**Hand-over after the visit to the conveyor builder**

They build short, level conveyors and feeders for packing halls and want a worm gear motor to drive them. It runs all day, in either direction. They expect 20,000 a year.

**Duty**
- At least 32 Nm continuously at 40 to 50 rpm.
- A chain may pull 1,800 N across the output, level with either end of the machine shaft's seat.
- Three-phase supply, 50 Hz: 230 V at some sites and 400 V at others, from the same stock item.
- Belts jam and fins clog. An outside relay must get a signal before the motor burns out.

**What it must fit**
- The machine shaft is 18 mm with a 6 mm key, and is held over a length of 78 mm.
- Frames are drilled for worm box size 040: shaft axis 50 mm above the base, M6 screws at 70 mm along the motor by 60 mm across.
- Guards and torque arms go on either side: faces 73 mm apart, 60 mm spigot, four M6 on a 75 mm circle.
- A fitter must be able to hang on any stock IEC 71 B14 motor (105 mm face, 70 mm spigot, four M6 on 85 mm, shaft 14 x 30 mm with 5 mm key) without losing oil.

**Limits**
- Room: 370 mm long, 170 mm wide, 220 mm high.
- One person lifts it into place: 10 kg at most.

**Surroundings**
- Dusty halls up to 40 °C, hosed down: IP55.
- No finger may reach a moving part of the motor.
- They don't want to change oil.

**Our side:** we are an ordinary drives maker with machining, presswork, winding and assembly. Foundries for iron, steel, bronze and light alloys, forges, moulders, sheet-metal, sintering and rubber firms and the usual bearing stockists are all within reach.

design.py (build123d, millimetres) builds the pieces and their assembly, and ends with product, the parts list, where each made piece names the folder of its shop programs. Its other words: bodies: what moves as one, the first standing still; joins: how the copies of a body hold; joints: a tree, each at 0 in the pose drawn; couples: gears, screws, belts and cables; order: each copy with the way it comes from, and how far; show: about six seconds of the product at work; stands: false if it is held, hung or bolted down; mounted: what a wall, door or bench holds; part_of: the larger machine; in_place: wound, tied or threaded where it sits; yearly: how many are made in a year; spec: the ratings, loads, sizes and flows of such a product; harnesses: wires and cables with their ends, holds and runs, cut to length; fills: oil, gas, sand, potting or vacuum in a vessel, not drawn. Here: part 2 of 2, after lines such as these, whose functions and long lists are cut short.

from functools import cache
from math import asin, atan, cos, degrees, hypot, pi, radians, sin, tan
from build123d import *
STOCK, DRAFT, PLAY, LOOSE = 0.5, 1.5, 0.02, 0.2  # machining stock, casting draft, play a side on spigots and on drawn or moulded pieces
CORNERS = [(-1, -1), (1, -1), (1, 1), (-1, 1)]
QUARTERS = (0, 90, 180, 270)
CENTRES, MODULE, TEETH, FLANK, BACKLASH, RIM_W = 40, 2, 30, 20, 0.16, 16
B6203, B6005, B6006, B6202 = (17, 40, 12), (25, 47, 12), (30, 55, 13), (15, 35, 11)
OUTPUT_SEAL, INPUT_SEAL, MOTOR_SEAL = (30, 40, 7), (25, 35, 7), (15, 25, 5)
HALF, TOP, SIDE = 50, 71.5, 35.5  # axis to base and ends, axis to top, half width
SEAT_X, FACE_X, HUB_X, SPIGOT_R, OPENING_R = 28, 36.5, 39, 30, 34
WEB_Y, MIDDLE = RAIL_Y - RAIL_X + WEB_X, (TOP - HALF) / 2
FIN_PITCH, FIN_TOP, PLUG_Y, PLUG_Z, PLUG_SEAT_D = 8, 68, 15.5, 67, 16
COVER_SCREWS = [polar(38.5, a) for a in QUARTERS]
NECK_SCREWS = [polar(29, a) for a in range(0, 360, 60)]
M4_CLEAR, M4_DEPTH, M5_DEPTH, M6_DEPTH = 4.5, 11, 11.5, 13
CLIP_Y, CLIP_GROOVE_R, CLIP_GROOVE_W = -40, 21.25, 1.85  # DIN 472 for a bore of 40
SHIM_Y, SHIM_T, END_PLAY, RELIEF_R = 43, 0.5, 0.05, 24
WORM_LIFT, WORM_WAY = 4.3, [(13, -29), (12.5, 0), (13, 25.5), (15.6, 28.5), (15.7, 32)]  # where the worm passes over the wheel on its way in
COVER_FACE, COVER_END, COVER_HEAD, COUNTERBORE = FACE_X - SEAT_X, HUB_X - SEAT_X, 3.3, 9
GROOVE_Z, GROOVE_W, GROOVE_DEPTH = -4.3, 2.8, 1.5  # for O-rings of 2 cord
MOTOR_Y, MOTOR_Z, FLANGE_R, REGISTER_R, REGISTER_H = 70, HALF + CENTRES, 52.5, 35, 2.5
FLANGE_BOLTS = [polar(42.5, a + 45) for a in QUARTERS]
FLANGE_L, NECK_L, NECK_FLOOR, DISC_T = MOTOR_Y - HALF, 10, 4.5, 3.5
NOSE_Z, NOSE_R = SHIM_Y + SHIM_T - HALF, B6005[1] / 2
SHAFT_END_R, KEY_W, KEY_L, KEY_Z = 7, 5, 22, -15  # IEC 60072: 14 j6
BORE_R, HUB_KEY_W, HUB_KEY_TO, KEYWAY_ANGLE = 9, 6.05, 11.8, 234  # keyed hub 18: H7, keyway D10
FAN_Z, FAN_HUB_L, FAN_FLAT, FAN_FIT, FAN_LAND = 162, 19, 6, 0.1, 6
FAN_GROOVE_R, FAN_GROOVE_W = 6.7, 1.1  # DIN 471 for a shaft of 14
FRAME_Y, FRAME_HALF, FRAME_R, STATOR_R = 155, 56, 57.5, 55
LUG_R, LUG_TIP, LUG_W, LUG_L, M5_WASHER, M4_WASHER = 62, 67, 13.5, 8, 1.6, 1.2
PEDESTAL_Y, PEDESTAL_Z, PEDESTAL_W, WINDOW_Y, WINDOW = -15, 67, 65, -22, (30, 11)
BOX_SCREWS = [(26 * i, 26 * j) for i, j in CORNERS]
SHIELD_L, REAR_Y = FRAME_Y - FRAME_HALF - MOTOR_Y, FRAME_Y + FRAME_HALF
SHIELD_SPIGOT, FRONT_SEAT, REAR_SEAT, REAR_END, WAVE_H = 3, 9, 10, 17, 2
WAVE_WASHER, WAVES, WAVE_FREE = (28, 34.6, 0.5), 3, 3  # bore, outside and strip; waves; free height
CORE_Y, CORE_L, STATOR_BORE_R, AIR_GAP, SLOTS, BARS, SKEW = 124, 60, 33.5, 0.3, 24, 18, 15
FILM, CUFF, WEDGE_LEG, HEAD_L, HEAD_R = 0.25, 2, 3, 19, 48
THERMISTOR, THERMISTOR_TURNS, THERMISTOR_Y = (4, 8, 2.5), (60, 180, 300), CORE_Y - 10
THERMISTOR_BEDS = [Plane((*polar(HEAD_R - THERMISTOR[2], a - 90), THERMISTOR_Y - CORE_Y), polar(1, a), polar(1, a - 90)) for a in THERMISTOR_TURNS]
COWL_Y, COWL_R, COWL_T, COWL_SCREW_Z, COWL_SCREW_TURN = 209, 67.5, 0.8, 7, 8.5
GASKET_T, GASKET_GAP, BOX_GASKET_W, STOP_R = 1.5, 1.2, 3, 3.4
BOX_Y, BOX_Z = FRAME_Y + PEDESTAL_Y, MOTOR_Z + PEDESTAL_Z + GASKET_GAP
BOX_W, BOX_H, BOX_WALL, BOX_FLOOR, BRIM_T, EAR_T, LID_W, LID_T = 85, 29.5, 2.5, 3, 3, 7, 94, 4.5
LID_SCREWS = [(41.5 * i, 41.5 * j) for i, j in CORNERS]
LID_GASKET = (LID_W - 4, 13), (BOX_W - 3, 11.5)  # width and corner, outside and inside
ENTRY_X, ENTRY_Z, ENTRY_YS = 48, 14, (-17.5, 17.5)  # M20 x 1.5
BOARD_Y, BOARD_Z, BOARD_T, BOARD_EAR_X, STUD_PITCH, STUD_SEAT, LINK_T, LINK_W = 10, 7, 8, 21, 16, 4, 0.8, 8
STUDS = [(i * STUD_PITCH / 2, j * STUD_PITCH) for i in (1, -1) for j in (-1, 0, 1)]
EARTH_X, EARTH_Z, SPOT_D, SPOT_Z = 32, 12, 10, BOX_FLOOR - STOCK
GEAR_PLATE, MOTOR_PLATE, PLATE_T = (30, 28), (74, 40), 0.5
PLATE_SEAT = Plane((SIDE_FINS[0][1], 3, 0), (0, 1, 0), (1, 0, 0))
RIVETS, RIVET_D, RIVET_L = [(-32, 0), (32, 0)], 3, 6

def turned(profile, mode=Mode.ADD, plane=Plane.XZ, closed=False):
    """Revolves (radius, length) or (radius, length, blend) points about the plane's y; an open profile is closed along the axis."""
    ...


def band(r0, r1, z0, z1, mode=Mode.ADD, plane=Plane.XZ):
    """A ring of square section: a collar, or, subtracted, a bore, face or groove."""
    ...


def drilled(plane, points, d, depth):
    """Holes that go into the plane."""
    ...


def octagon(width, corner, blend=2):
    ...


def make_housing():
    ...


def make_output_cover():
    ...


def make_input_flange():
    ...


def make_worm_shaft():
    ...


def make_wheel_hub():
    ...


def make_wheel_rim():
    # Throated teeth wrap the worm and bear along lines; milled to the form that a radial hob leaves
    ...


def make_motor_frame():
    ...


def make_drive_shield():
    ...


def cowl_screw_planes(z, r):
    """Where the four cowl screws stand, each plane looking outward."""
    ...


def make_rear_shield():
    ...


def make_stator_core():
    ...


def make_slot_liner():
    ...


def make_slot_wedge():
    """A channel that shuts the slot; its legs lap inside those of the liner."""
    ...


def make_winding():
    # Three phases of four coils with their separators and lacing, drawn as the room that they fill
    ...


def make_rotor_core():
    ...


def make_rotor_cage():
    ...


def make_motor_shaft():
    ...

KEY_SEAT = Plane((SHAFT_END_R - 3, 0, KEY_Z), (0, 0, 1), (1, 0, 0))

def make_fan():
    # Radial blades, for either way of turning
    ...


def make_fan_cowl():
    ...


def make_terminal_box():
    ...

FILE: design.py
def make_lid():
    with BuildPart() as lid:
        with BuildSketch():
            RectangleRounded(LID_W, LID_W, 5.5)
        extrude(amount=LID_T, taper=2)
        fillet(lid.edges().group_by(Axis.Z)[-1], 0.8)
        with BuildSketch(Plane.XY.offset(LID_T)):
            add(octagon(BOX_W + 1, 12, 4))
        extrude(amount=5, taper=12)
        fillet(lid.edges().group_by(Axis.Z)[-1], 2)
        fillet(lid.faces().filter_by(Plane.XY).sort_by(Axis.Z)[1].inner_wires()[0].edges(), 1)
        with BuildSketch():
            add(octagon(BOX_W - 4, 11, 4))
        extrude(amount=LID_T + 2.7, taper=8, mode=Mode.SUBTRACT)
        fillet(lid.edges(Select.LAST).group_by(Axis.Z)[-1], 1)
        with BuildSketch():  # seat of the gasket
            add(octagon(LID_GASKET[0][0] + 1, LID_GASKET[0][1]))
        extrude(amount=GASKET_GAP, taper=3, mode=Mode.SUBTRACT)
        with BuildSketch():
            with Locations(*LID_SCREWS):
                Circle(2.4)
        extrude(amount=LID_T, taper=2, mode=Mode.SUBTRACT)
    return lid.part


def make_lid_gasket():
    with BuildPart() as gasket:
        with BuildSketch():
            add(octagon(*LID_GASKET[0]))
            add(octagon(*LID_GASKET[1]), mode=Mode.SUBTRACT)
        extrude(amount=GASKET_T)
    return gasket.part


def make_box_gasket():
    with BuildPart() as gasket:
        with BuildSketch():
            RectangleRounded(PEDESTAL_W, PEDESTAL_W, 5)
            RectangleRounded(PEDESTAL_W - 2 * BOX_GASKET_W, PEDESTAL_W - 2 * BOX_GASKET_W, STOP_R, mode=Mode.SUBTRACT)
        extrude(amount=GASKET_T)
    return gasket.part


def make_terminal_board():
    with BuildPart() as board:
        with BuildSketch():
            RectangleRounded(2 * STUD_PITCH - 1, 3 * STUD_PITCH - 1, 3)
        extrude(amount=BOARD_T, taper=DRAFT)
        with BuildSketch():
            SlotCenterToCenter(2 * BOARD_EAR_X, 11)
        extrude(amount=STUD_SEAT, taper=DRAFT)
        with BuildSketch(Plane.XY.offset(BOARD_T)):  # creepage ribs between the studs
            Rectangle(2, 44)
            with GridLocations(0, STUD_PITCH, 1, 2):
                Rectangle(28, 2)
        extrude(amount=2.5)
        with BuildSketch():
            with Locations(*STUDS):
                RegularPolygon(3.65, 6, major_radius=False)
        extrude(amount=STUD_SEAT, taper=1, mode=Mode.SUBTRACT)
        with BuildSketch():
            with Locations(*STUDS, (BOARD_EAR_X, 0), (-BOARD_EAR_X, 0)):
                Circle(M4_CLEAR / 2)
        extrude(amount=BOARD_T, taper=1, mode=Mode.SUBTRACT)
    return board.part


def make_link():
    with BuildPart() as link:
        with BuildSketch():
            SlotCenterToCenter(STUD_PITCH, LINK_W, rotation=90)
            with GridLocations(0, STUD_PITCH, 1, 2):
                Circle(M4_CLEAR / 2, mode=Mode.SUBTRACT)
        extrude(amount=LINK_T)
    return link.part


def plate(width, height, thickness, corner):
    with BuildPart() as sheet:
        with BuildSketch():
            RectangleRounded(width, height, corner)
        extrude(amount=thickness)
    return sheet.part


def make_gear_plate():
    return plate(*GEAR_PLATE, PLATE_T, 0.5)


def make_motor_plate():
    with BuildPart() as label:
        add(plate(*MOTOR_PLATE, PLATE_T, 1.5))
        with Locations(*RIVETS):
            Hole(RIVET_D / 2 + 0.1)
    return label.part


# Bought parts


def make_ring(bore, outside, width):
    with BuildPart() as ring:
        band(bore / 2, outside / 2, 0, width)
    return ring.part


def make_bearing(bore, outside, width):
    race = bore + 0.32 * (outside - bore)
    return make_ring(bore, race, width), make_ring(race + 0.5, outside, width)


def make_seal(bore, outside, width):
    """A lip seal, open toward z = 0."""
    r, case = bore / 2, outside / 2
    with BuildPart() as seal:
        turned([(case, 0), (case, width), (r + 0.3, width), (r + 0.6, width - 2), (r - 0.15, 1.5), (r + 0.6, 0.5), (r + 2, 0.5), (r + 2, width - 1.5),
                (case - 1.3, width - 1.5), (case - 1.3, 0)], closed=True)
    return seal.part


def make_cap():
    with BuildPart() as cap:
        turned([(14.5, 0.4), (14.8, 0), (19.5, 0), (20, 0.5), (20, 7), (18.3, 7), (18.3, 2)])
    return cap.part


def make_o_ring(bore, cord=2):
    with BuildPart() as ring:
        Torus((bore + cord) / 2, cord / 2)
    return ring.part


def make_circlip(bore, outside, width, gap):
    with BuildPart() as clip:
        band(bore / 2, outside / 2, 0, width)
        Box(outside, gap, 3 * width, align=(Align.MIN, Align.CENTER, Align.CENTER), mode=Mode.SUBTRACT)
    return clip.part


def make_wave_washer():
    # Squeezed from its free height to WAVE_H; drawn 0.2 into the bearing and the shield that it presses apart
    bore, outside, strip = WAVE_WASHER
    rise = (WAVE_H - strip) / 2 + 0.2
    with BuildPart() as wave:
        for phase in range(90, 451, 30):
            with BuildSketch(Plane.XZ.rotated((0, 0, phase / WAVES))):
                with Locations(((bore + outside) / 4, WAVE_H / 2 + rise * cos(radians(phase)))):
                    Rectangle((outside - bore) / 2, strip)
        loft()
    with BuildPart() as washer:
        with PolarLocations(0, WAVES):
            add(wave.part)
    return washer.part


def make_key(width=KEY_W):
    with BuildPart() as key:
        with BuildSketch():
            SlotOverall(KEY_L, width)
        extrude(amount=KEY_W)
    return key.part


def hexagon(across_flats, z0, z1, mode=Mode.ADD):
    with BuildSketch(Plane.XY.offset(z0)) as outline:
        RegularPolygon(across_flats / 2, 6, major_radius=False)
    extrude(outline.sketch, z1 - z0, mode=mode)


def make_socket_screw(d, length, head=8.5, high=5, key=4):
    with BuildPart() as screw:
        turned([(d / 2, -length), (d / 2, 0), (head / 2, 0), (head / 2, high - 0.5), (head / 2 - 0.5, high)])
        hexagon(key, high - 0.7 * key, high, Mode.SUBTRACT)
    return screw.part


def make_hex_bolt(d, length, across_flats, high):
    with BuildPart() as bolt:
        band(0, d / 2, -length, 0)
        hexagon(across_flats, 0, high)
        turned([(0.48 * across_flats, high), (across_flats, high), (across_flats, high - 0.3 * across_flats)], Mode.SUBTRACT, closed=True)
    return bolt.part


def make_pan_screw(d, length, head=8, high=3.1):
    with BuildPart() as screw:
        turned([(d / 2, -length), (d / 2, 0), (head / 2, 0), (head / 2, high)])
        fillet(screw.edges().sort_by(Axis.Z)[-1], high * 0.55)
        with Locations((0, 0, high)):
            Box(d, d / 5, high, mode=Mode.SUBTRACT)
            Box(d / 5, d, high, mode=Mode.SUBTRACT)
    return screw.part


def make_rivet():
    with BuildPart() as rivet:
        turned([(RIVET_D / 2, -RIVET_L), (RIVET_D / 2, 0), (2.6, 0), (2.6, 2)])
        fillet(rivet.edges().sort_by(Axis.Z)[-1], 1.8)
    return rivet.part


def make_nut(d, across_flats, high):
    with BuildPart() as nut:
        hexagon(across_flats, 0, high)
        Hole(d / 2)
    return nut.part


def make_gland():
    with BuildPart() as gland:
        turned([(10, -9), (10, 0), (12, 0), (12, 2), (9.8, 2), (9.8, 9), (11.5, 9), (11.5, 27.5)])
        fillet(gland.edges().sort_by(Axis.Z)[-1], 4)
        hexagon(24, 2, 6.5)
        with BuildSketch(Plane.XY.offset(9)):  # cap nut: six fields of grip ribs
            Circle(12)
            with PolarLocations(0, 6):
                with PolarLocations(12, 8, 12.5, 40):
                    Circle(0.3, mode=Mode.SUBTRACT)
        extrude(amount=12)
        Hole(6)
    return gland.part


def make_blanking_plug():
    with BuildPart() as plug:
        turned([(10, -8), (10, 0), (12.5, 0), (12.5, 4.5)])
        fillet(plug.edges().sort_by(Axis.Z)[-1], 1.5)
        with Locations((0, 0, 4.5)):
            Box(16, 2.5, 4, mode=Mode.SUBTRACT)
    return plug.part


def make_thermistor():
    return plate(*THERMISTOR, 1)


def make_terminal_strip():
    with BuildPart() as strip:
        add(plate(14, 16, 10, 1))
        Hole(1.6)
        drilled(Plane.XY.offset(10), [(4.2 * i, 4.5 * j) for i, j in CORNERS], 3.5, 3)
    return strip.part


def on_motor(y, turn=0, way=1):
    """A place on the motor axis, with z toward the fan (way = -1: toward the cap)."""
    return Location((0, y, MOTOR_Z), (-90 * way, 0, turn))


def on_output(x, turn=0, way=1):
    """A place on the output axis, with z to the right (way = -1: to the left)."""
    return Location((x, 0, HALF), (0, 90 * way, turn))


def in_box(x, y, z, turn=(0, 0, 0)):
    return Location((x, BOX_Y + y, BOX_Z + z), turn)


WORM_TURN, NUT_H, LUG_T, WASHER_T = 270, 3.2, 0.8, 0.8
NUT_ZS = [BOARD_Z + BOARD_T + k * (NUT_H + WASHER_T) + z for k, z in enumerate((0, LUG_T, LUG_T + LINK_T))]

if __name__ == "__main__":
    front_bearing, input_bearing, output_bearing, motor_bearing = (make_bearing(*b) for b in (B6203, B6005, B6006, B6202))
    output_seal, motor_seal, liner, wedge, link = make_seal(*OUTPUT_SEAL), make_seal(*MOTOR_SEAL), make_slot_liner(), make_slot_wedge(), make_link()
    gear_screw, shield_screw, flange_bolt, stud = make_socket_screw(5, 12), make_socket_screw(5, 25), make_hex_bolt(6, 18, 10, 4), make_hex_bolt(4, 20, 7, 2.8)
    long_screw, middle_screw, short_screw = make_pan_screw(4, 12), make_pan_screw(4, 10), make_pan_screw(4, 8)
    shield_nut, stud_nut, lock_washer, thermistor = make_nut(5, 8, 4.7), make_nut(4, 7, NUT_H), make_ring(5.1, 8.8, M5_WASHER), make_thermistor()
    output_places = [on_output(-SEAT_X), on_output(SEAT_X - B6006[2])]
    motor_places = [on_motor(MOTOR_Y + FRONT_SEAT), on_motor(REAR_Y + REAR_SEAT - WAVE_H - B6202[2])]
    lug_places = [on_motor(FRAME_Y + way * FRAME_HALF, a, way) * Pos(0, LUG_R) for way in (-1, 1) for a in QUARTERS]
    top_screw, spring_washer, washer = make_socket_screw(5, 16), make_ring(4.1, 7, M4_WASHER), make_ring(4.3, 9, WASHER_T)
    slot_places = [on_motor(CORE_Y - CUFF, k * 360 / SLOTS) for k in range(SLOTS)]
    assembly = Compound(children=[
        Location((0, 0, HALF)) * make_housing(),  # Housing-1
        on_output(SEAT_X) * make_output_cover(),  # Output cover-1
        on_motor(HALF) * make_input_flange(),  # Input flange-1
        on_motor(0, WORM_TURN) * make_worm_shaft(),  # Worm shaft-1
        on_output(0, KEYWAY_ANGLE) * make_wheel_hub(),  # Wheel hub-1
        on_output(0, KEYWAY_ANGLE) * make_wheel_rim(),  # Wheel rim-1
        on_motor(CLIP_Y) * front_bearing[0],  # Front bearing inner-1
        on_motor(CLIP_Y) * front_bearing[1],  # Front bearing outer-1
        on_motor(SHIM_Y - B6005[2]) * input_bearing[0],  # Input bearing inner-1
        on_motor(SHIM_Y - B6005[2]) * input_bearing[1],  # Input bearing outer-1
        *[place * output_bearing[0] for place in output_places],  # Output bearing inner
        *[place * output_bearing[1] for place in output_places],  # Output bearing outer
        *[on_output(way * (HUB_X - STOCK - OUTPUT_SEAL[2]), 0, way) * output_seal for way in (-1, 1)],  # Output seal
        on_motor(HALF + NECK_FLOOR - STOCK - INPUT_SEAL[2]) * make_seal(*INPUT_SEAL),  # Input seal-1
        on_motor(-HALF) * make_cap(),  # Sealing cap-1
        on_motor(CLIP_Y, 90, -1) * make_circlip(34.5, 2 * CLIP_GROOVE_R, 1.75, 8),  # Bore circlip-1
        on_motor(SHIM_Y) * make_ring(37, B6005[1] - 0.1, SHIM_T),  # Shim-1
        on_output(SEAT_X + END_PLAY) * make_ring(45, B6006[1] - 0.1, SHIM_T),  # Output shim-1
        on_output(SEAT_X + GROOVE_Z + GROOVE_W / 2) * make_o_ring(2 * (OPENING_R - GROOVE_DEPTH)),  # Cover O-ring-1
        on_motor(HALF + GROOVE_Z + GROOVE_W / 2) * make_o_ring(2 * (NOSE_R - GROOVE_DEPTH)),  # Flange O-ring-1
        *[on_output(SEAT_X + COVER_HEAD) * Pos(*p) * gear_screw for p in COVER_SCREWS],  # Cover screw
        *[on_motor(HALF + NECK_FLOOR) * Pos(*p) * gear_screw for p in NECK_SCREWS],  # Neck screw
        Location((0, PLUG_Y, HALF + PLUG_Z)) * make_ring(10.2, 14, 1),  # Plug washer-1
        Location((0, PLUG_Y, HALF + PLUG_Z + 1)) * make_socket_screw(10, 8, 14, 3, 5),  # Oil plug-1
        Location((0, -WEB_Y, HALF - 1), (90, 0, 0)) * make_gear_plate(),  # Gear rating plate-1
        *[on_motor(HALF + NECK_L, 0, -1) * Pos(*p) * flange_bolt for p in FLANGE_BOLTS],  # Flange bolt
        Location((0, FRAME_Y, MOTOR_Z)) * make_motor_frame(),  # Motor frame-1
        on_motor(MOTOR_Y) * make_drive_shield(),  # Drive shield-1
        on_motor(REAR_Y) * make_rear_shield(),  # Rear shield-1
        lug_places[0] * Pos(0, 0, LUG_L + M5_WASHER) * top_screw,  # Top shield screw-1
        *[place * Pos(0, 0, LUG_L + M5_WASHER) * shield_screw for place in lug_places[1:]],  # Shield screw
        *[place * Pos(0, 0, LUG_L) * lock_washer for place in lug_places],  # Lock washer
        *[place * Pos(0, 0, -LUG_L - 4.7) * shield_nut for place in lug_places[1:]],  # Shield nut
        on_motor(CORE_Y) * make_stator_core(),  # Stator core-1
        *[place * liner for place in slot_places],  # Slot liner
        *[place * wedge for place in slot_places],  # Slot wedge
        on_motor(CORE_Y) * make_winding(),  # Winding-1
        *[on_motor(CORE_Y) * bed.location * thermistor for bed in THERMISTOR_BEDS],  # Thermistor
        on_motor(MOTOR_Y, WORM_TURN) * make_motor_shaft(),  # Motor shaft-1
        on_motor(MOTOR_Y, WORM_TURN) * KEY_SEAT.location * make_key(),  # Key-1
        on_motor(CORE_Y) * make_rotor_core(),  # Rotor core-1
        on_motor(CORE_Y) * make_rotor_cage(),  # Rotor cage-1
        *[place * motor_bearing[0] for place in motor_places],  # Motor bearing inner
        *[place * motor_bearing[1] for place in motor_places],  # Motor bearing outer
        on_motor(MOTOR_Y + STOCK + MOTOR_SEAL[2], 0, -1) * motor_seal,  # Motor seal-1
        on_motor(REAR_Y + REAR_END - STOCK - MOTOR_SEAL[2]) * motor_seal,  # Motor seal-2
        on_motor(REAR_Y + REAR_SEAT - WAVE_H) * make_wave_washer(),  # Wave washer-1
        on_motor(MOTOR_Y + FAN_Z, WORM_TURN) * make_fan(),  # Fan-1
        on_motor(MOTOR_Y + FAN_Z + FAN_HUB_L, WORM_TURN) * make_circlip(2 * FAN_GROOVE_R, 18, 1, 2),  # Fan circlip-1
        on_motor(COWL_Y) * make_fan_cowl(),  # Fan cowl-1
        *[on_motor(REAR_Y) * plane.location * short_screw for plane in cowl_screw_planes(COWL_SCREW_Z, COWL_R + COWL_T)],  # Cowl screw
        Pos(0, FRAME_Y, MOTOR_Z) * PLATE_SEAT.location * make_motor_plate(),  # Motor rating plate-1
        *[Pos(0, FRAME_Y, MOTOR_Z) * PLATE_SEAT.location * Pos(*p, PLATE_T) * make_rivet() for p in RIVETS],  # Plate rivet
        in_box(0, 0, -GASKET_GAP) * make_box_gasket(),  # Box gasket-1
        in_box(0, 0, 0) * make_terminal_box(),  # Terminal box-1
        *[in_box(*p, SPOT_Z + M4_WASHER) * long_screw for p in BOX_SCREWS],  # Box screw
        *[in_box(*p) * spring_washer for p in [*((*p, SPOT_Z) for p in BOX_SCREWS), (EARTH_X, 0, EARTH_Z + WASHER_T)]],  # Spring washer
        in_box(0, BOARD_Y, BOARD_Z) * make_terminal_board(),  # Terminal board-1
        *[in_box(s * BOARD_EAR_X, BOARD_Y, BOARD_Z + STUD_SEAT) * middle_screw for s in (-1, 1)],  # Board screw
        *[in_box(x, BOARD_Y + y, BOARD_Z + STUD_SEAT, (180, 0, 0)) * stud for x, y in STUDS],  # Terminal stud
        *[in_box(x, BOARD_Y + y, z) * stud_nut for z in NUT_ZS for x, y in STUDS],  # Terminal nut
        *[in_box(x, BOARD_Y + y, z - WASHER_T) * washer for z in NUT_ZS[1:] for x, y in STUDS],  # Terminal washer
        *[in_box(0, BOARD_Y + k * STUD_PITCH, NUT_ZS[2] - WASHER_T - LINK_T, (0, 0, 90)) * link for k in (-1, 0, 1)],  # Link
        in_box(EARTH_X, 0, EARTH_Z) * washer,  # Earth washer-1
        in_box(EARTH_X, 0, EARTH_Z + WASHER_T + M4_WASHER) * short_screw,  # Earth screw-1
        in_box(-EARTH_X, 0, EARTH_Z) * make_terminal_strip(),  # Terminal strip-1
        in_box(-EARTH_X, 0, EARTH_Z + 10) * make_pan_screw(3, 16, 5.6, 2.4),  # Strip screw-1
        in_box(ENTRY_X, ENTRY_YS[0], ENTRY_Z, (0, 90, 30)) * make_gland(),  # Cable gland-1
        in_box(ENTRY_X, ENTRY_YS[1], ENTRY_Z, (0, 90, 0)) * make_blanking_plug(),  # Blanking plug-1
        in_box(0, 0, BOX_H) * make_lid_gasket(),  # Lid gasket-1
        in_box(0, 0, BOX_H) * make_lid(),  # Lid-1
        *[in_box(*p, BOX_H + LID_T) * middle_screw for p in LID_SCREWS],  # Lid screw
    ])


BLUE = "#1a5aa5 paint"


def made(folder, material, finish):
    return {"folder": folder, "material": material, "finish": finish}


def bought(name, material, finish, **more):
    return {"bought": name, "material": material, "finish": finish, **more}


def male(d, pitch, length):
    return [{"male": True, "d": d, "pitch": pitch, "from": [0, 0, 0], "to": [0, 0, -length]}]


def copies(name, last, first=1):
    return [f"{name}-{k}" for k in range(first, last + 1)]


def bearing(name, k=1):
    return [f"{name} bearing inner-{k}", f"{name} bearing outer-{k}"]


def put(what, side, travel, **more):
    way = [(1 if side[0] == "+" else -1) * (axis == side[1]) for axis in "xyz"] if isinstance(side, str) else list(side)
    return {"put": [what] if isinstance(what, str) else what, "from": way, "travel": travel, **more}


def outward(angle):
    """The way out from the motor axis, by its angle from the top toward the right."""
    return [sin(radians(angle)), 0, cos(radians(angle))]


def box_point(x, y, z):
    return [x, BOX_Y + y, BOX_Z + z]


def head_point(angle, r=HEAD_R + 1.3, y=THERMISTOR_Y):
    return [r * sin(radians(angle)), y, MOTOR_Z + r * cos(radians(angle))]


def lead(net, start, way, end, length, wire, amps):
    return {"name": f"Lead {net}", "after": "Strip screw-1", "ends": {"a": start, "b": end},
            "runs": [{"via": ["a", length, *way, "b"], "dressed": True}], "wires": [[net, "a.1", "b.1", wire, amps]]}


def phase_lead(k, net, colour):
    """From the winding head, up through the window, to a ring between the two lower nuts of stud k."""
    (x, y), row = STUDS[k], k % 3
    s, angle = (1 if x > 0 else -1), 4.5 * (row + 1)
    way = [[(4, WINDOW_Y, 4), (6, WINDOW_Y - 3, 14)], [(7.5, WINDOW_Y, 6), (14, -17, 16), (20, -6, 18.5)],
           [(11.2, WINDOW_Y, 4), (21, -20, 12), (23, -8, 17), (22.5, 10, 18.5)]][row]
    start = {"on": "Winding-1", "by": "lead", "at": head_point(s * angle, HEAD_R, BOX_Y + WINDOW_Y), "out": [0, 0, 1]}
    end = {"on": f"Terminal stud-{k + 1}", "by": "ring M4", "at": box_point(x, BOARD_Y + y, NUT_ZS[0] + NUT_H), "out": [0.8 * s, -0.6, 0] if row else [0, -1, 0], "row": [0, 0, 1]}
    return lead(net, start, [box_point(s * u, v, w) for u, v, w in way], end, (46, 63, 80)[row], f"0.5 mm2 {colour} silicone", 0.8)


def thermistor_end(k, s):
    angle = THERMISTOR_TURNS[k - 1]
    return {"on": f"Thermistor-{k}", "by": "lead", "at": head_point(angle + 1.5 * s, HEAD_R), "out": outward(angle + 60 * s)}


def thermistor_leads():
    """The three thermistors in series, between the two poles of the terminal strip."""
    for k in (1, 2):
        way = [head_point(THERMISTOR_TURNS[k - 1] + a) for a in range(15, 120, 15)]
        yield {**lead(f"PTC {k}-{k + 1}", thermistor_end(k, 1), way, thermistor_end(k + 1, -1), 99, "AWG24 PTFE yellow", 0.01), "after": "Thermistor-3"}
    for net, k, s, lane, length in (("T1", 1, 1, -35, 124), ("T2", 3, -1, -31, 108)):
        pole = -EARTH_X - 4 * s
        way = [head_point(s * a) for a in (45, 30, 15)] + [box_point(*p) for p in ((2 * s, -25.5, -11), (2 * s, -26, 3), (-8, lane, 12), (pole, lane + 6, 16))]
        end = {"on": "Terminal strip-1", "by": "ferrule", "at": box_point(pole, -8, EARTH_Z + 4), "out": [0, -1, 0]}
        yield lead(net, thermistor_end(k, -s), way, end, length, "AWG24 PTFE black", 0.01)


product = {
    "name": "Worm gear motor 040, 30 : 1, 0.25 kW",
    "yearly": 20000,
    "pieces": {
        **{name: made(name.lower().replace(" ", "_"), "aluminium A380", BLUE)
           for name in ("Housing", "Output cover", "Input flange", "Motor frame", "Drive shield", "Rear shield", "Terminal box", "Lid")},
        "Worm shaft": made("worm_shaft", "nitriding steel 31CrMoV9", "steel"),
        "Wheel hub": made("wheel_hub", "cast iron GJL-300", "steel"),
        "Wheel rim": made("wheel_rim", "bronze CuSn12", "bronze"),
        "Stator core": made("stator_core", "electrical steel M400-50A", "steel"),
        "Slot liner": made("slot_liner", "aramid paper", "white plastic"),
        "Slot wedge": made("slot_wedge", "aramid paper", "white plastic"),
        "Winding": made("winding", "copper winding", "copper"),
        "Rotor core": made("rotor_core", "electrical steel M400-50A", "steel"),
        "Rotor cage": made("rotor_cage", "aluminium A380", "aluminium"),
        "Motor shaft": made("motor_shaft", "steel C45", "steel"),
        "Fan": made("fan", "PP-GF30", "white plastic"),
        "Fan cowl": made("fan_cowl", "steel DC01", BLUE),
        "Box gasket": made("box_gasket", "rubber NBR", "black rubber"),
        "Lid gasket": made("lid_gasket", "rubber NBR", "black rubber"),
        "Terminal board": made("terminal_board", "BMC", "#b5651d plastic"),
        "Link": made("link", "brass C260", "brass"),
        "Gear rating plate": made("gear_plate", "aluminium 1050-H14", "aluminium"),
        "Motor rating plate": made("motor_plate", "aluminium 1050-H14", "aluminium"),
        # All with C3 clearance, the motor's sealed and greased (2RS)
        **{f"{name} bearing {ring}": {"bought": f"BEARING {number}"}
           for name, number in (("Front", 6203), ("Input", 6005), ("Output", 6006), ("Motor", 6202)) for ring in ("inner", "outer")},
        "Output seal": bought("radial shaft seal DIN 3760 AS 30x40x7", "rubber NBR", "black rubber"),
        "Input seal": bought("radial shaft seal DIN 3760 AS 25x35x7", "rubber NBR", "black rubber"),
        "Motor seal": bought("radial shaft seal DIN 3760 A 15x25x5", "rubber NBR", "black rubber"),
        "Sealing cap": bought("bore sealing cap 40x7, rubber-coated steel", "rubber NBR", "black rubber"),
        "Cover O-ring": {"bought": "ORING 65x2", "material": "rubber NBR"},
        "Flange O-ring": {"bought": "ORING 44x2", "material": "rubber NBR"},
        "Bore circlip": bought("circlip DIN 472 40x1.75", "spring steel", "blackened steel", flexible=True),
        "Fan circlip": bought("circlip DIN 471 14x1", "spring steel", "blackened steel", flexible=True),
        "Wave washer": bought(f"wave spring washer 28x34.6x0.5 for bearing 6202, {WAVES} waves, free height {WAVE_FREE}, 100 N at {WAVE_H}", "spring steel", "blackened steel", flexible=True),
        "Shim": bought("shim ring DIN 988 37x47x0.5", "steel", "steel"),  # chosen to set the worm's end play
        "Output shim": bought("shim ring DIN 988 45x55x0.5", "steel", "steel"),  # chosen to set the wheel's end play
        "Key": bought("parallel key DIN 6885 A 5x5x22", "steel C45", "steel"),
        "Oil plug": bought("screw plug DIN 908 M10x1", "steel", "zinc steel", threads=male(10, 1, 8)),
        "Plug washer": bought("sealing washer DIN 7603 A 10x14x1", "aluminium", "aluminium"),
        "Lock washer": bought("spring lock washer DIN 7980 5", "spring steel", "zinc steel"),
        "Spring washer": bought("spring lock washer DIN 7980 4", "spring steel", "zinc steel"),
        "Plate rivet": bought("round-head grooved pin ISO 8746 3x6", "steel", "zinc steel"),
        "Cable gland": bought("cable gland M20x1.5 IP68", "PA6", "black plastic", threads=male(20, 1.5, 9)),
        "Blanking plug": bought("blanking plug M20x1.5 with seal", "PA6", "black plastic", threads=male(20, 1.5, 8)),
        "Thermistor": bought("PTC thermistor DIN 44082 150 C with leads", "ceramic", "black plastic"),
        "Terminal strip": bought("terminal strip 2-way 2.5 mm2 450 V", "PA6", "white plastic", grams=4),
        "Terminal stud": {"bought": "ISO4017 M4x20", "material": "brass", "finish": "brass"},
        "Terminal nut": {"bought": "ISO4032 M4", "material": "brass", "finish": "brass"},
        "Terminal washer": {"bought": "ISO7089 M4", "material": "brass", "finish": "brass"},
        **{name: {"bought": size, "finish": "zinc steel"} for name, size in (
            ("Cover screw", "ISO4762 M5x12"), ("Neck screw", "ISO4762 M5x12"), ("Flange bolt", "ISO4017 M6x18"), ("Shield screw", "ISO4762 M5x25"),
            ("Top shield screw", "ISO4762 M5x16"), ("Shield nut", "ISO4032 M5"), ("Cowl screw", "ISO7045 M4x8"), ("Box screw", "ISO7045 M4x12"), ("Board screw", "ISO7045 M4x10"),
            ("Earth screw", "ISO7045 M4x8"), ("Earth washer", "ISO7089 M4"), ("Strip screw", "ISO7045 M3x16"), ("Lid screw", "ISO7045 M4x10"))},
    },
    "bodies": {
        "frame": ["Housing-1"],
        "rotor": ["Motor shaft-1", "Key-1", "Rotor core-1", "Rotor cage-1", "Fan-1", "Fan circlip-1", *copies("Motor bearing inner", 2)],
        "worm": ["Worm shaft-1", "Front bearing inner-1", "Input bearing inner-1"],
        "wheel": ["Wheel hub-1", "Wheel rim-1", *copies("Output bearing inner", 2)],
    },
    "joins": [  # the outer rings of the gear's bearings and of the motor's rear bearing slide in their seats
        *[[piece, seat, "press"] for seat, pieces in (
            ("Housing-1", ["Output seal-1", "Sealing cap-1"]),  # seals and cap are drawn without their 0.2 of oversize
            ("Output cover-1", ["Output seal-2"]),
            ("Input flange-1", ["Input seal-1"]),
            ("Worm shaft-1", ["Front bearing inner-1", "Input bearing inner-1"]),
            ("Wheel hub-1", copies("Output bearing inner", 2)),
            ("Motor shaft-1", ["Rotor core-1", "Key-1", "Fan-1", *copies("Motor bearing inner", 2)]),
            ("Motor frame-1", ["Stator core-1", *copies("Plate rivet", 2)]),  # the core is shrunk in, the pins grip by undrawn grooves
            ("Drive shield-1", ["Motor bearing outer-1", "Motor seal-1"]),
            ("Rear shield-1", ["Motor seal-2"])) for piece in pieces],
        ["Wheel rim-1", "Wheel hub-1", "overmould"], ["Rotor cage-1", "Rotor core-1", "overmould"],
        ["Bore circlip-1", "Housing-1", "snap"], ["Fan circlip-1", "Motor shaft-1", "snap"],
        ["Gear rating plate-1", "Housing-1", "glue"], ["Lid gasket-1", "Lid-1", "glue"],
        *[[liner, "Stator core-1", "glue"] for liner in copies("Slot liner", SLOTS)],  # here and below, the winding's varnish and lacing
        *[[piece, "Winding-1", "glue"] for piece in copies("Slot liner", SLOTS) + copies("Slot wedge", SLOTS) + copies("Thermistor", 3)],
    ],
    "joints": [
        {"name": "motor", "type": "hinge", "on": "frame", "moves": "rotor", "at": [0, FRAME_Y, MOTOR_Z], "axis": [0, 1, 0]},
        {"name": "input", "type": "hinge", "on": "frame", "moves": "worm", "at": [0, 0, MOTOR_Z], "axis": [0, 1, 0]},
        {"name": "output", "type": "hinge", "on": "frame", "moves": "wheel", "at": [0, 0, HALF], "axis": [1, 0, 0]},
    ],
    "couples": [{"follows": "input", "drive": "motor", "ratio": 1, "between": ["Worm shaft-1", "Key-1"]},  # a keyed socket, not a gear pair
                {"follows": "output", "drive": "input", "ratio": 1 / TEETH, "between": ["Wheel rim-1", "Worm shaft-1"]}],
    "order": [  # cover, neck, flange, cowl, board and strip screws take thread locker
        {"put": ["Housing-1"]},
        {"group": "wheel", "steps": [{"put": ["Wheel hub-1"]}, put("Wheel rim-1", "+x", 50),  # poured round the rough hub, then machined with it
                                     put(bearing("Output"), "-x", 40), put(bearing("Output", 2), "+x", 40)]},
        put("@wheel", "+x", 90),
        {"group": "cover", "steps": [{"put": ["Output cover-1"]}, put("Cover O-ring-1", "-x", 20), put("Output shim-1", "-x", 20)]},
        put("@cover", "+x", 40), put(copies("Cover screw", 4), "+x", 25), put("Output seal-1", "-x", 15), put("Output seal-2", "+x", 15),
        {"put": ["Worm shaft-1"], "path": [[0, 0, WORM_LIFT], [0, 100, 0]]},  # bare, over the wheel and down into its throat
        put(bearing("Input"), "+y", 45), put(bearing("Front"), "-y", 30), put("Bore circlip-1", "-y", 20), put("Sealing cap-1", "-y", 15), put("Shim-1", "+y", 30),
        {"group": "flange", "steps": [{"put": ["Input flange-1"]}, put("Flange O-ring-1", "-y", 15), put("Input seal-1", "+y", 30),
                                      put(copies("Flange bolt", 4), "-y", 25)]},
        put("@flange", "+y", 35), put(copies("Neck screw", 6), "+y", 35),
        put("Plug washer-1", "+z", 15), put("Oil plug-1", "+z", 20), put("Gear rating plate-1", "-y", 15),
        {"group": "motor", "steps": [
            {"put": ["Motor frame-1"]},
            {"group": "stator", "steps": [{"put": ["Stator core-1"]}, put(copies("Slot liner", SLOTS), "+y", 70), put(copies("Slot wedge", SLOTS), "+y", 70),
                                          {"put": ["Winding-1"], "in_place": "wound"},  # coils and wedges are drawn in together
                                          *[put(name, outward(a), 15) for name, a in zip(copies("Thermistor", 3), THERMISTOR_TURNS)]]},
            put("@stator", "+y", 120),  # dropped onto the rib of the frame, which is heated to 180 C
            {"group": "rotor", "steps": [{"put": ["Rotor core-1"]}, put("Rotor cage-1", "+y", 70),  # cast into the core
                                         put("Motor shaft-1", "+y", 160), put(bearing("Motor"), "-y", 60), put(bearing("Motor", 2), "+y", 60)]},
            put("@rotor", "+y", 180), put("Drive shield-1", "-y", 70), put("Wave washer-1", "+y", 45), put("Rear shield-1", "+y", 55),
            *[put(name, outward(a), 15) for name, a in zip(copies("Shield nut", 7), (270, 180, 90, 180, 270, 0, 90))],
            put(copies("Lock washer", 4), "-y", 10), put(["Top shield screw-1", *copies("Shield screw", 3)], "-y", 30),
            put(copies("Lock washer", 8, 5), "+y", 10), put(copies("Shield screw", 7, 4), "+y", 30),
            put("Motor seal-1", "-y", 45), put("Motor seal-2", "+y", 40), put("Key-1", "+z", 10),
            put("Fan-1", "+y", 30), put("Fan circlip-1", "+y", 15), put("Fan cowl-1", "+y", 60),
            *[put(name, outward(90 + a + COWL_SCREW_TURN), 15) for name, a in zip(copies("Cowl screw", 4), QUARTERS)],
            put("Box gasket-1", "+z", 15), put("Terminal box-1", "+z", 20), put(copies("Spring washer", 4), "+z", 35), put(copies("Box screw", 4), "+z", 45),
            {"group": "board", "steps": [{"put": ["Terminal board-1"]}, put(copies("Terminal stud", 6), "-z", 30), put(copies("Terminal nut", 6), "+z", 20)]},
            put("@board", "+z", 35), put(copies("Board screw", 2), "+z", 35),
            put("Earth washer-1", "+z", 25), put("Spring washer-5", "+z", 25), put("Earth screw-1", "+z", 30),
            put("Terminal strip-1", "+z", 25), put("Strip screw-1", "+z", 30),
            put(copies("Terminal washer", 6), "+z", 20), put(copies("Terminal nut", 12, 7), "+z", 20),
            put(copies("Link", 3), "+z", 20), put(copies("Terminal washer", 12, 7), "+z", 20), put(copies("Terminal nut", 18, 13), "+z", 20),
            put("Cable gland-1", "+x", 15), put("Blanking plug-1", "+x", 15),
            {"group": "lid", "steps": [{"put": ["Lid-1"]}, put("Lid gasket-1", "-z", 10)]},
            put("@lid", "+z", 15), put(copies("Lid screw", 4), "+z", 20),
            put("Motor rating plate-1", "+x", 10), put(copies("Plate rivet", 2), "+x", 12)]},
        put("@motor", "+y", 40),  # it seats on its spigot with the four captive bolts drawn back, and is then bolted
    ],
    # The leads are joined to the winding before it is varnished, and only connected at this step
    "harnesses": [*[phase_lead(k, net, {"U": "brown", "V": "black", "W": "grey"}[net[0]]) for k, net in enumerate(("U1", "V1", "W1", "W2", "U2", "V2"))],
                  *thermistor_leads()],  # the links lie in delta, for 230 V
    "show": [{"move": {"motor": 180 * TEETH}, "seconds": 6, "steady": True}],
    "fills": [{"in": "Housing-1", "of": "synthetic gear oil", "litres": 0.08}],
    "stands": False, "mounted": ["Housing-1"], "part_of": "conveyor",
    "spec": {
        "volts": 230, "watts": 250, "ip": 55, "size": [331, 150, 197], "grams": 8000,  # three-phase, shaft power; the installer's motor breaker protects it
        "mates": [["Housing-1", "worm box 040"], ["Wheel hub-1", "keyed hub 18"], ["Input flange-1", "IEC 71 B14 input"], ["Worm shaft-1", "keyed hub 14"],
                  ["Drive shield-1", "IEC 71 B14 motor"]],
        "work": [{"drive": "motor", "by": "motor", "out": "output", "travel": 360 / TEETH, "newtons": 36000, "rated": 1700}],
        "loads": [{"joint": "output", "newton_metres": 36}, {"on": "Wheel hub-1", "newtons": 2000, "way": [0, 0, -1], "at": [HUB_X, 0, HALF]}],
    },
}
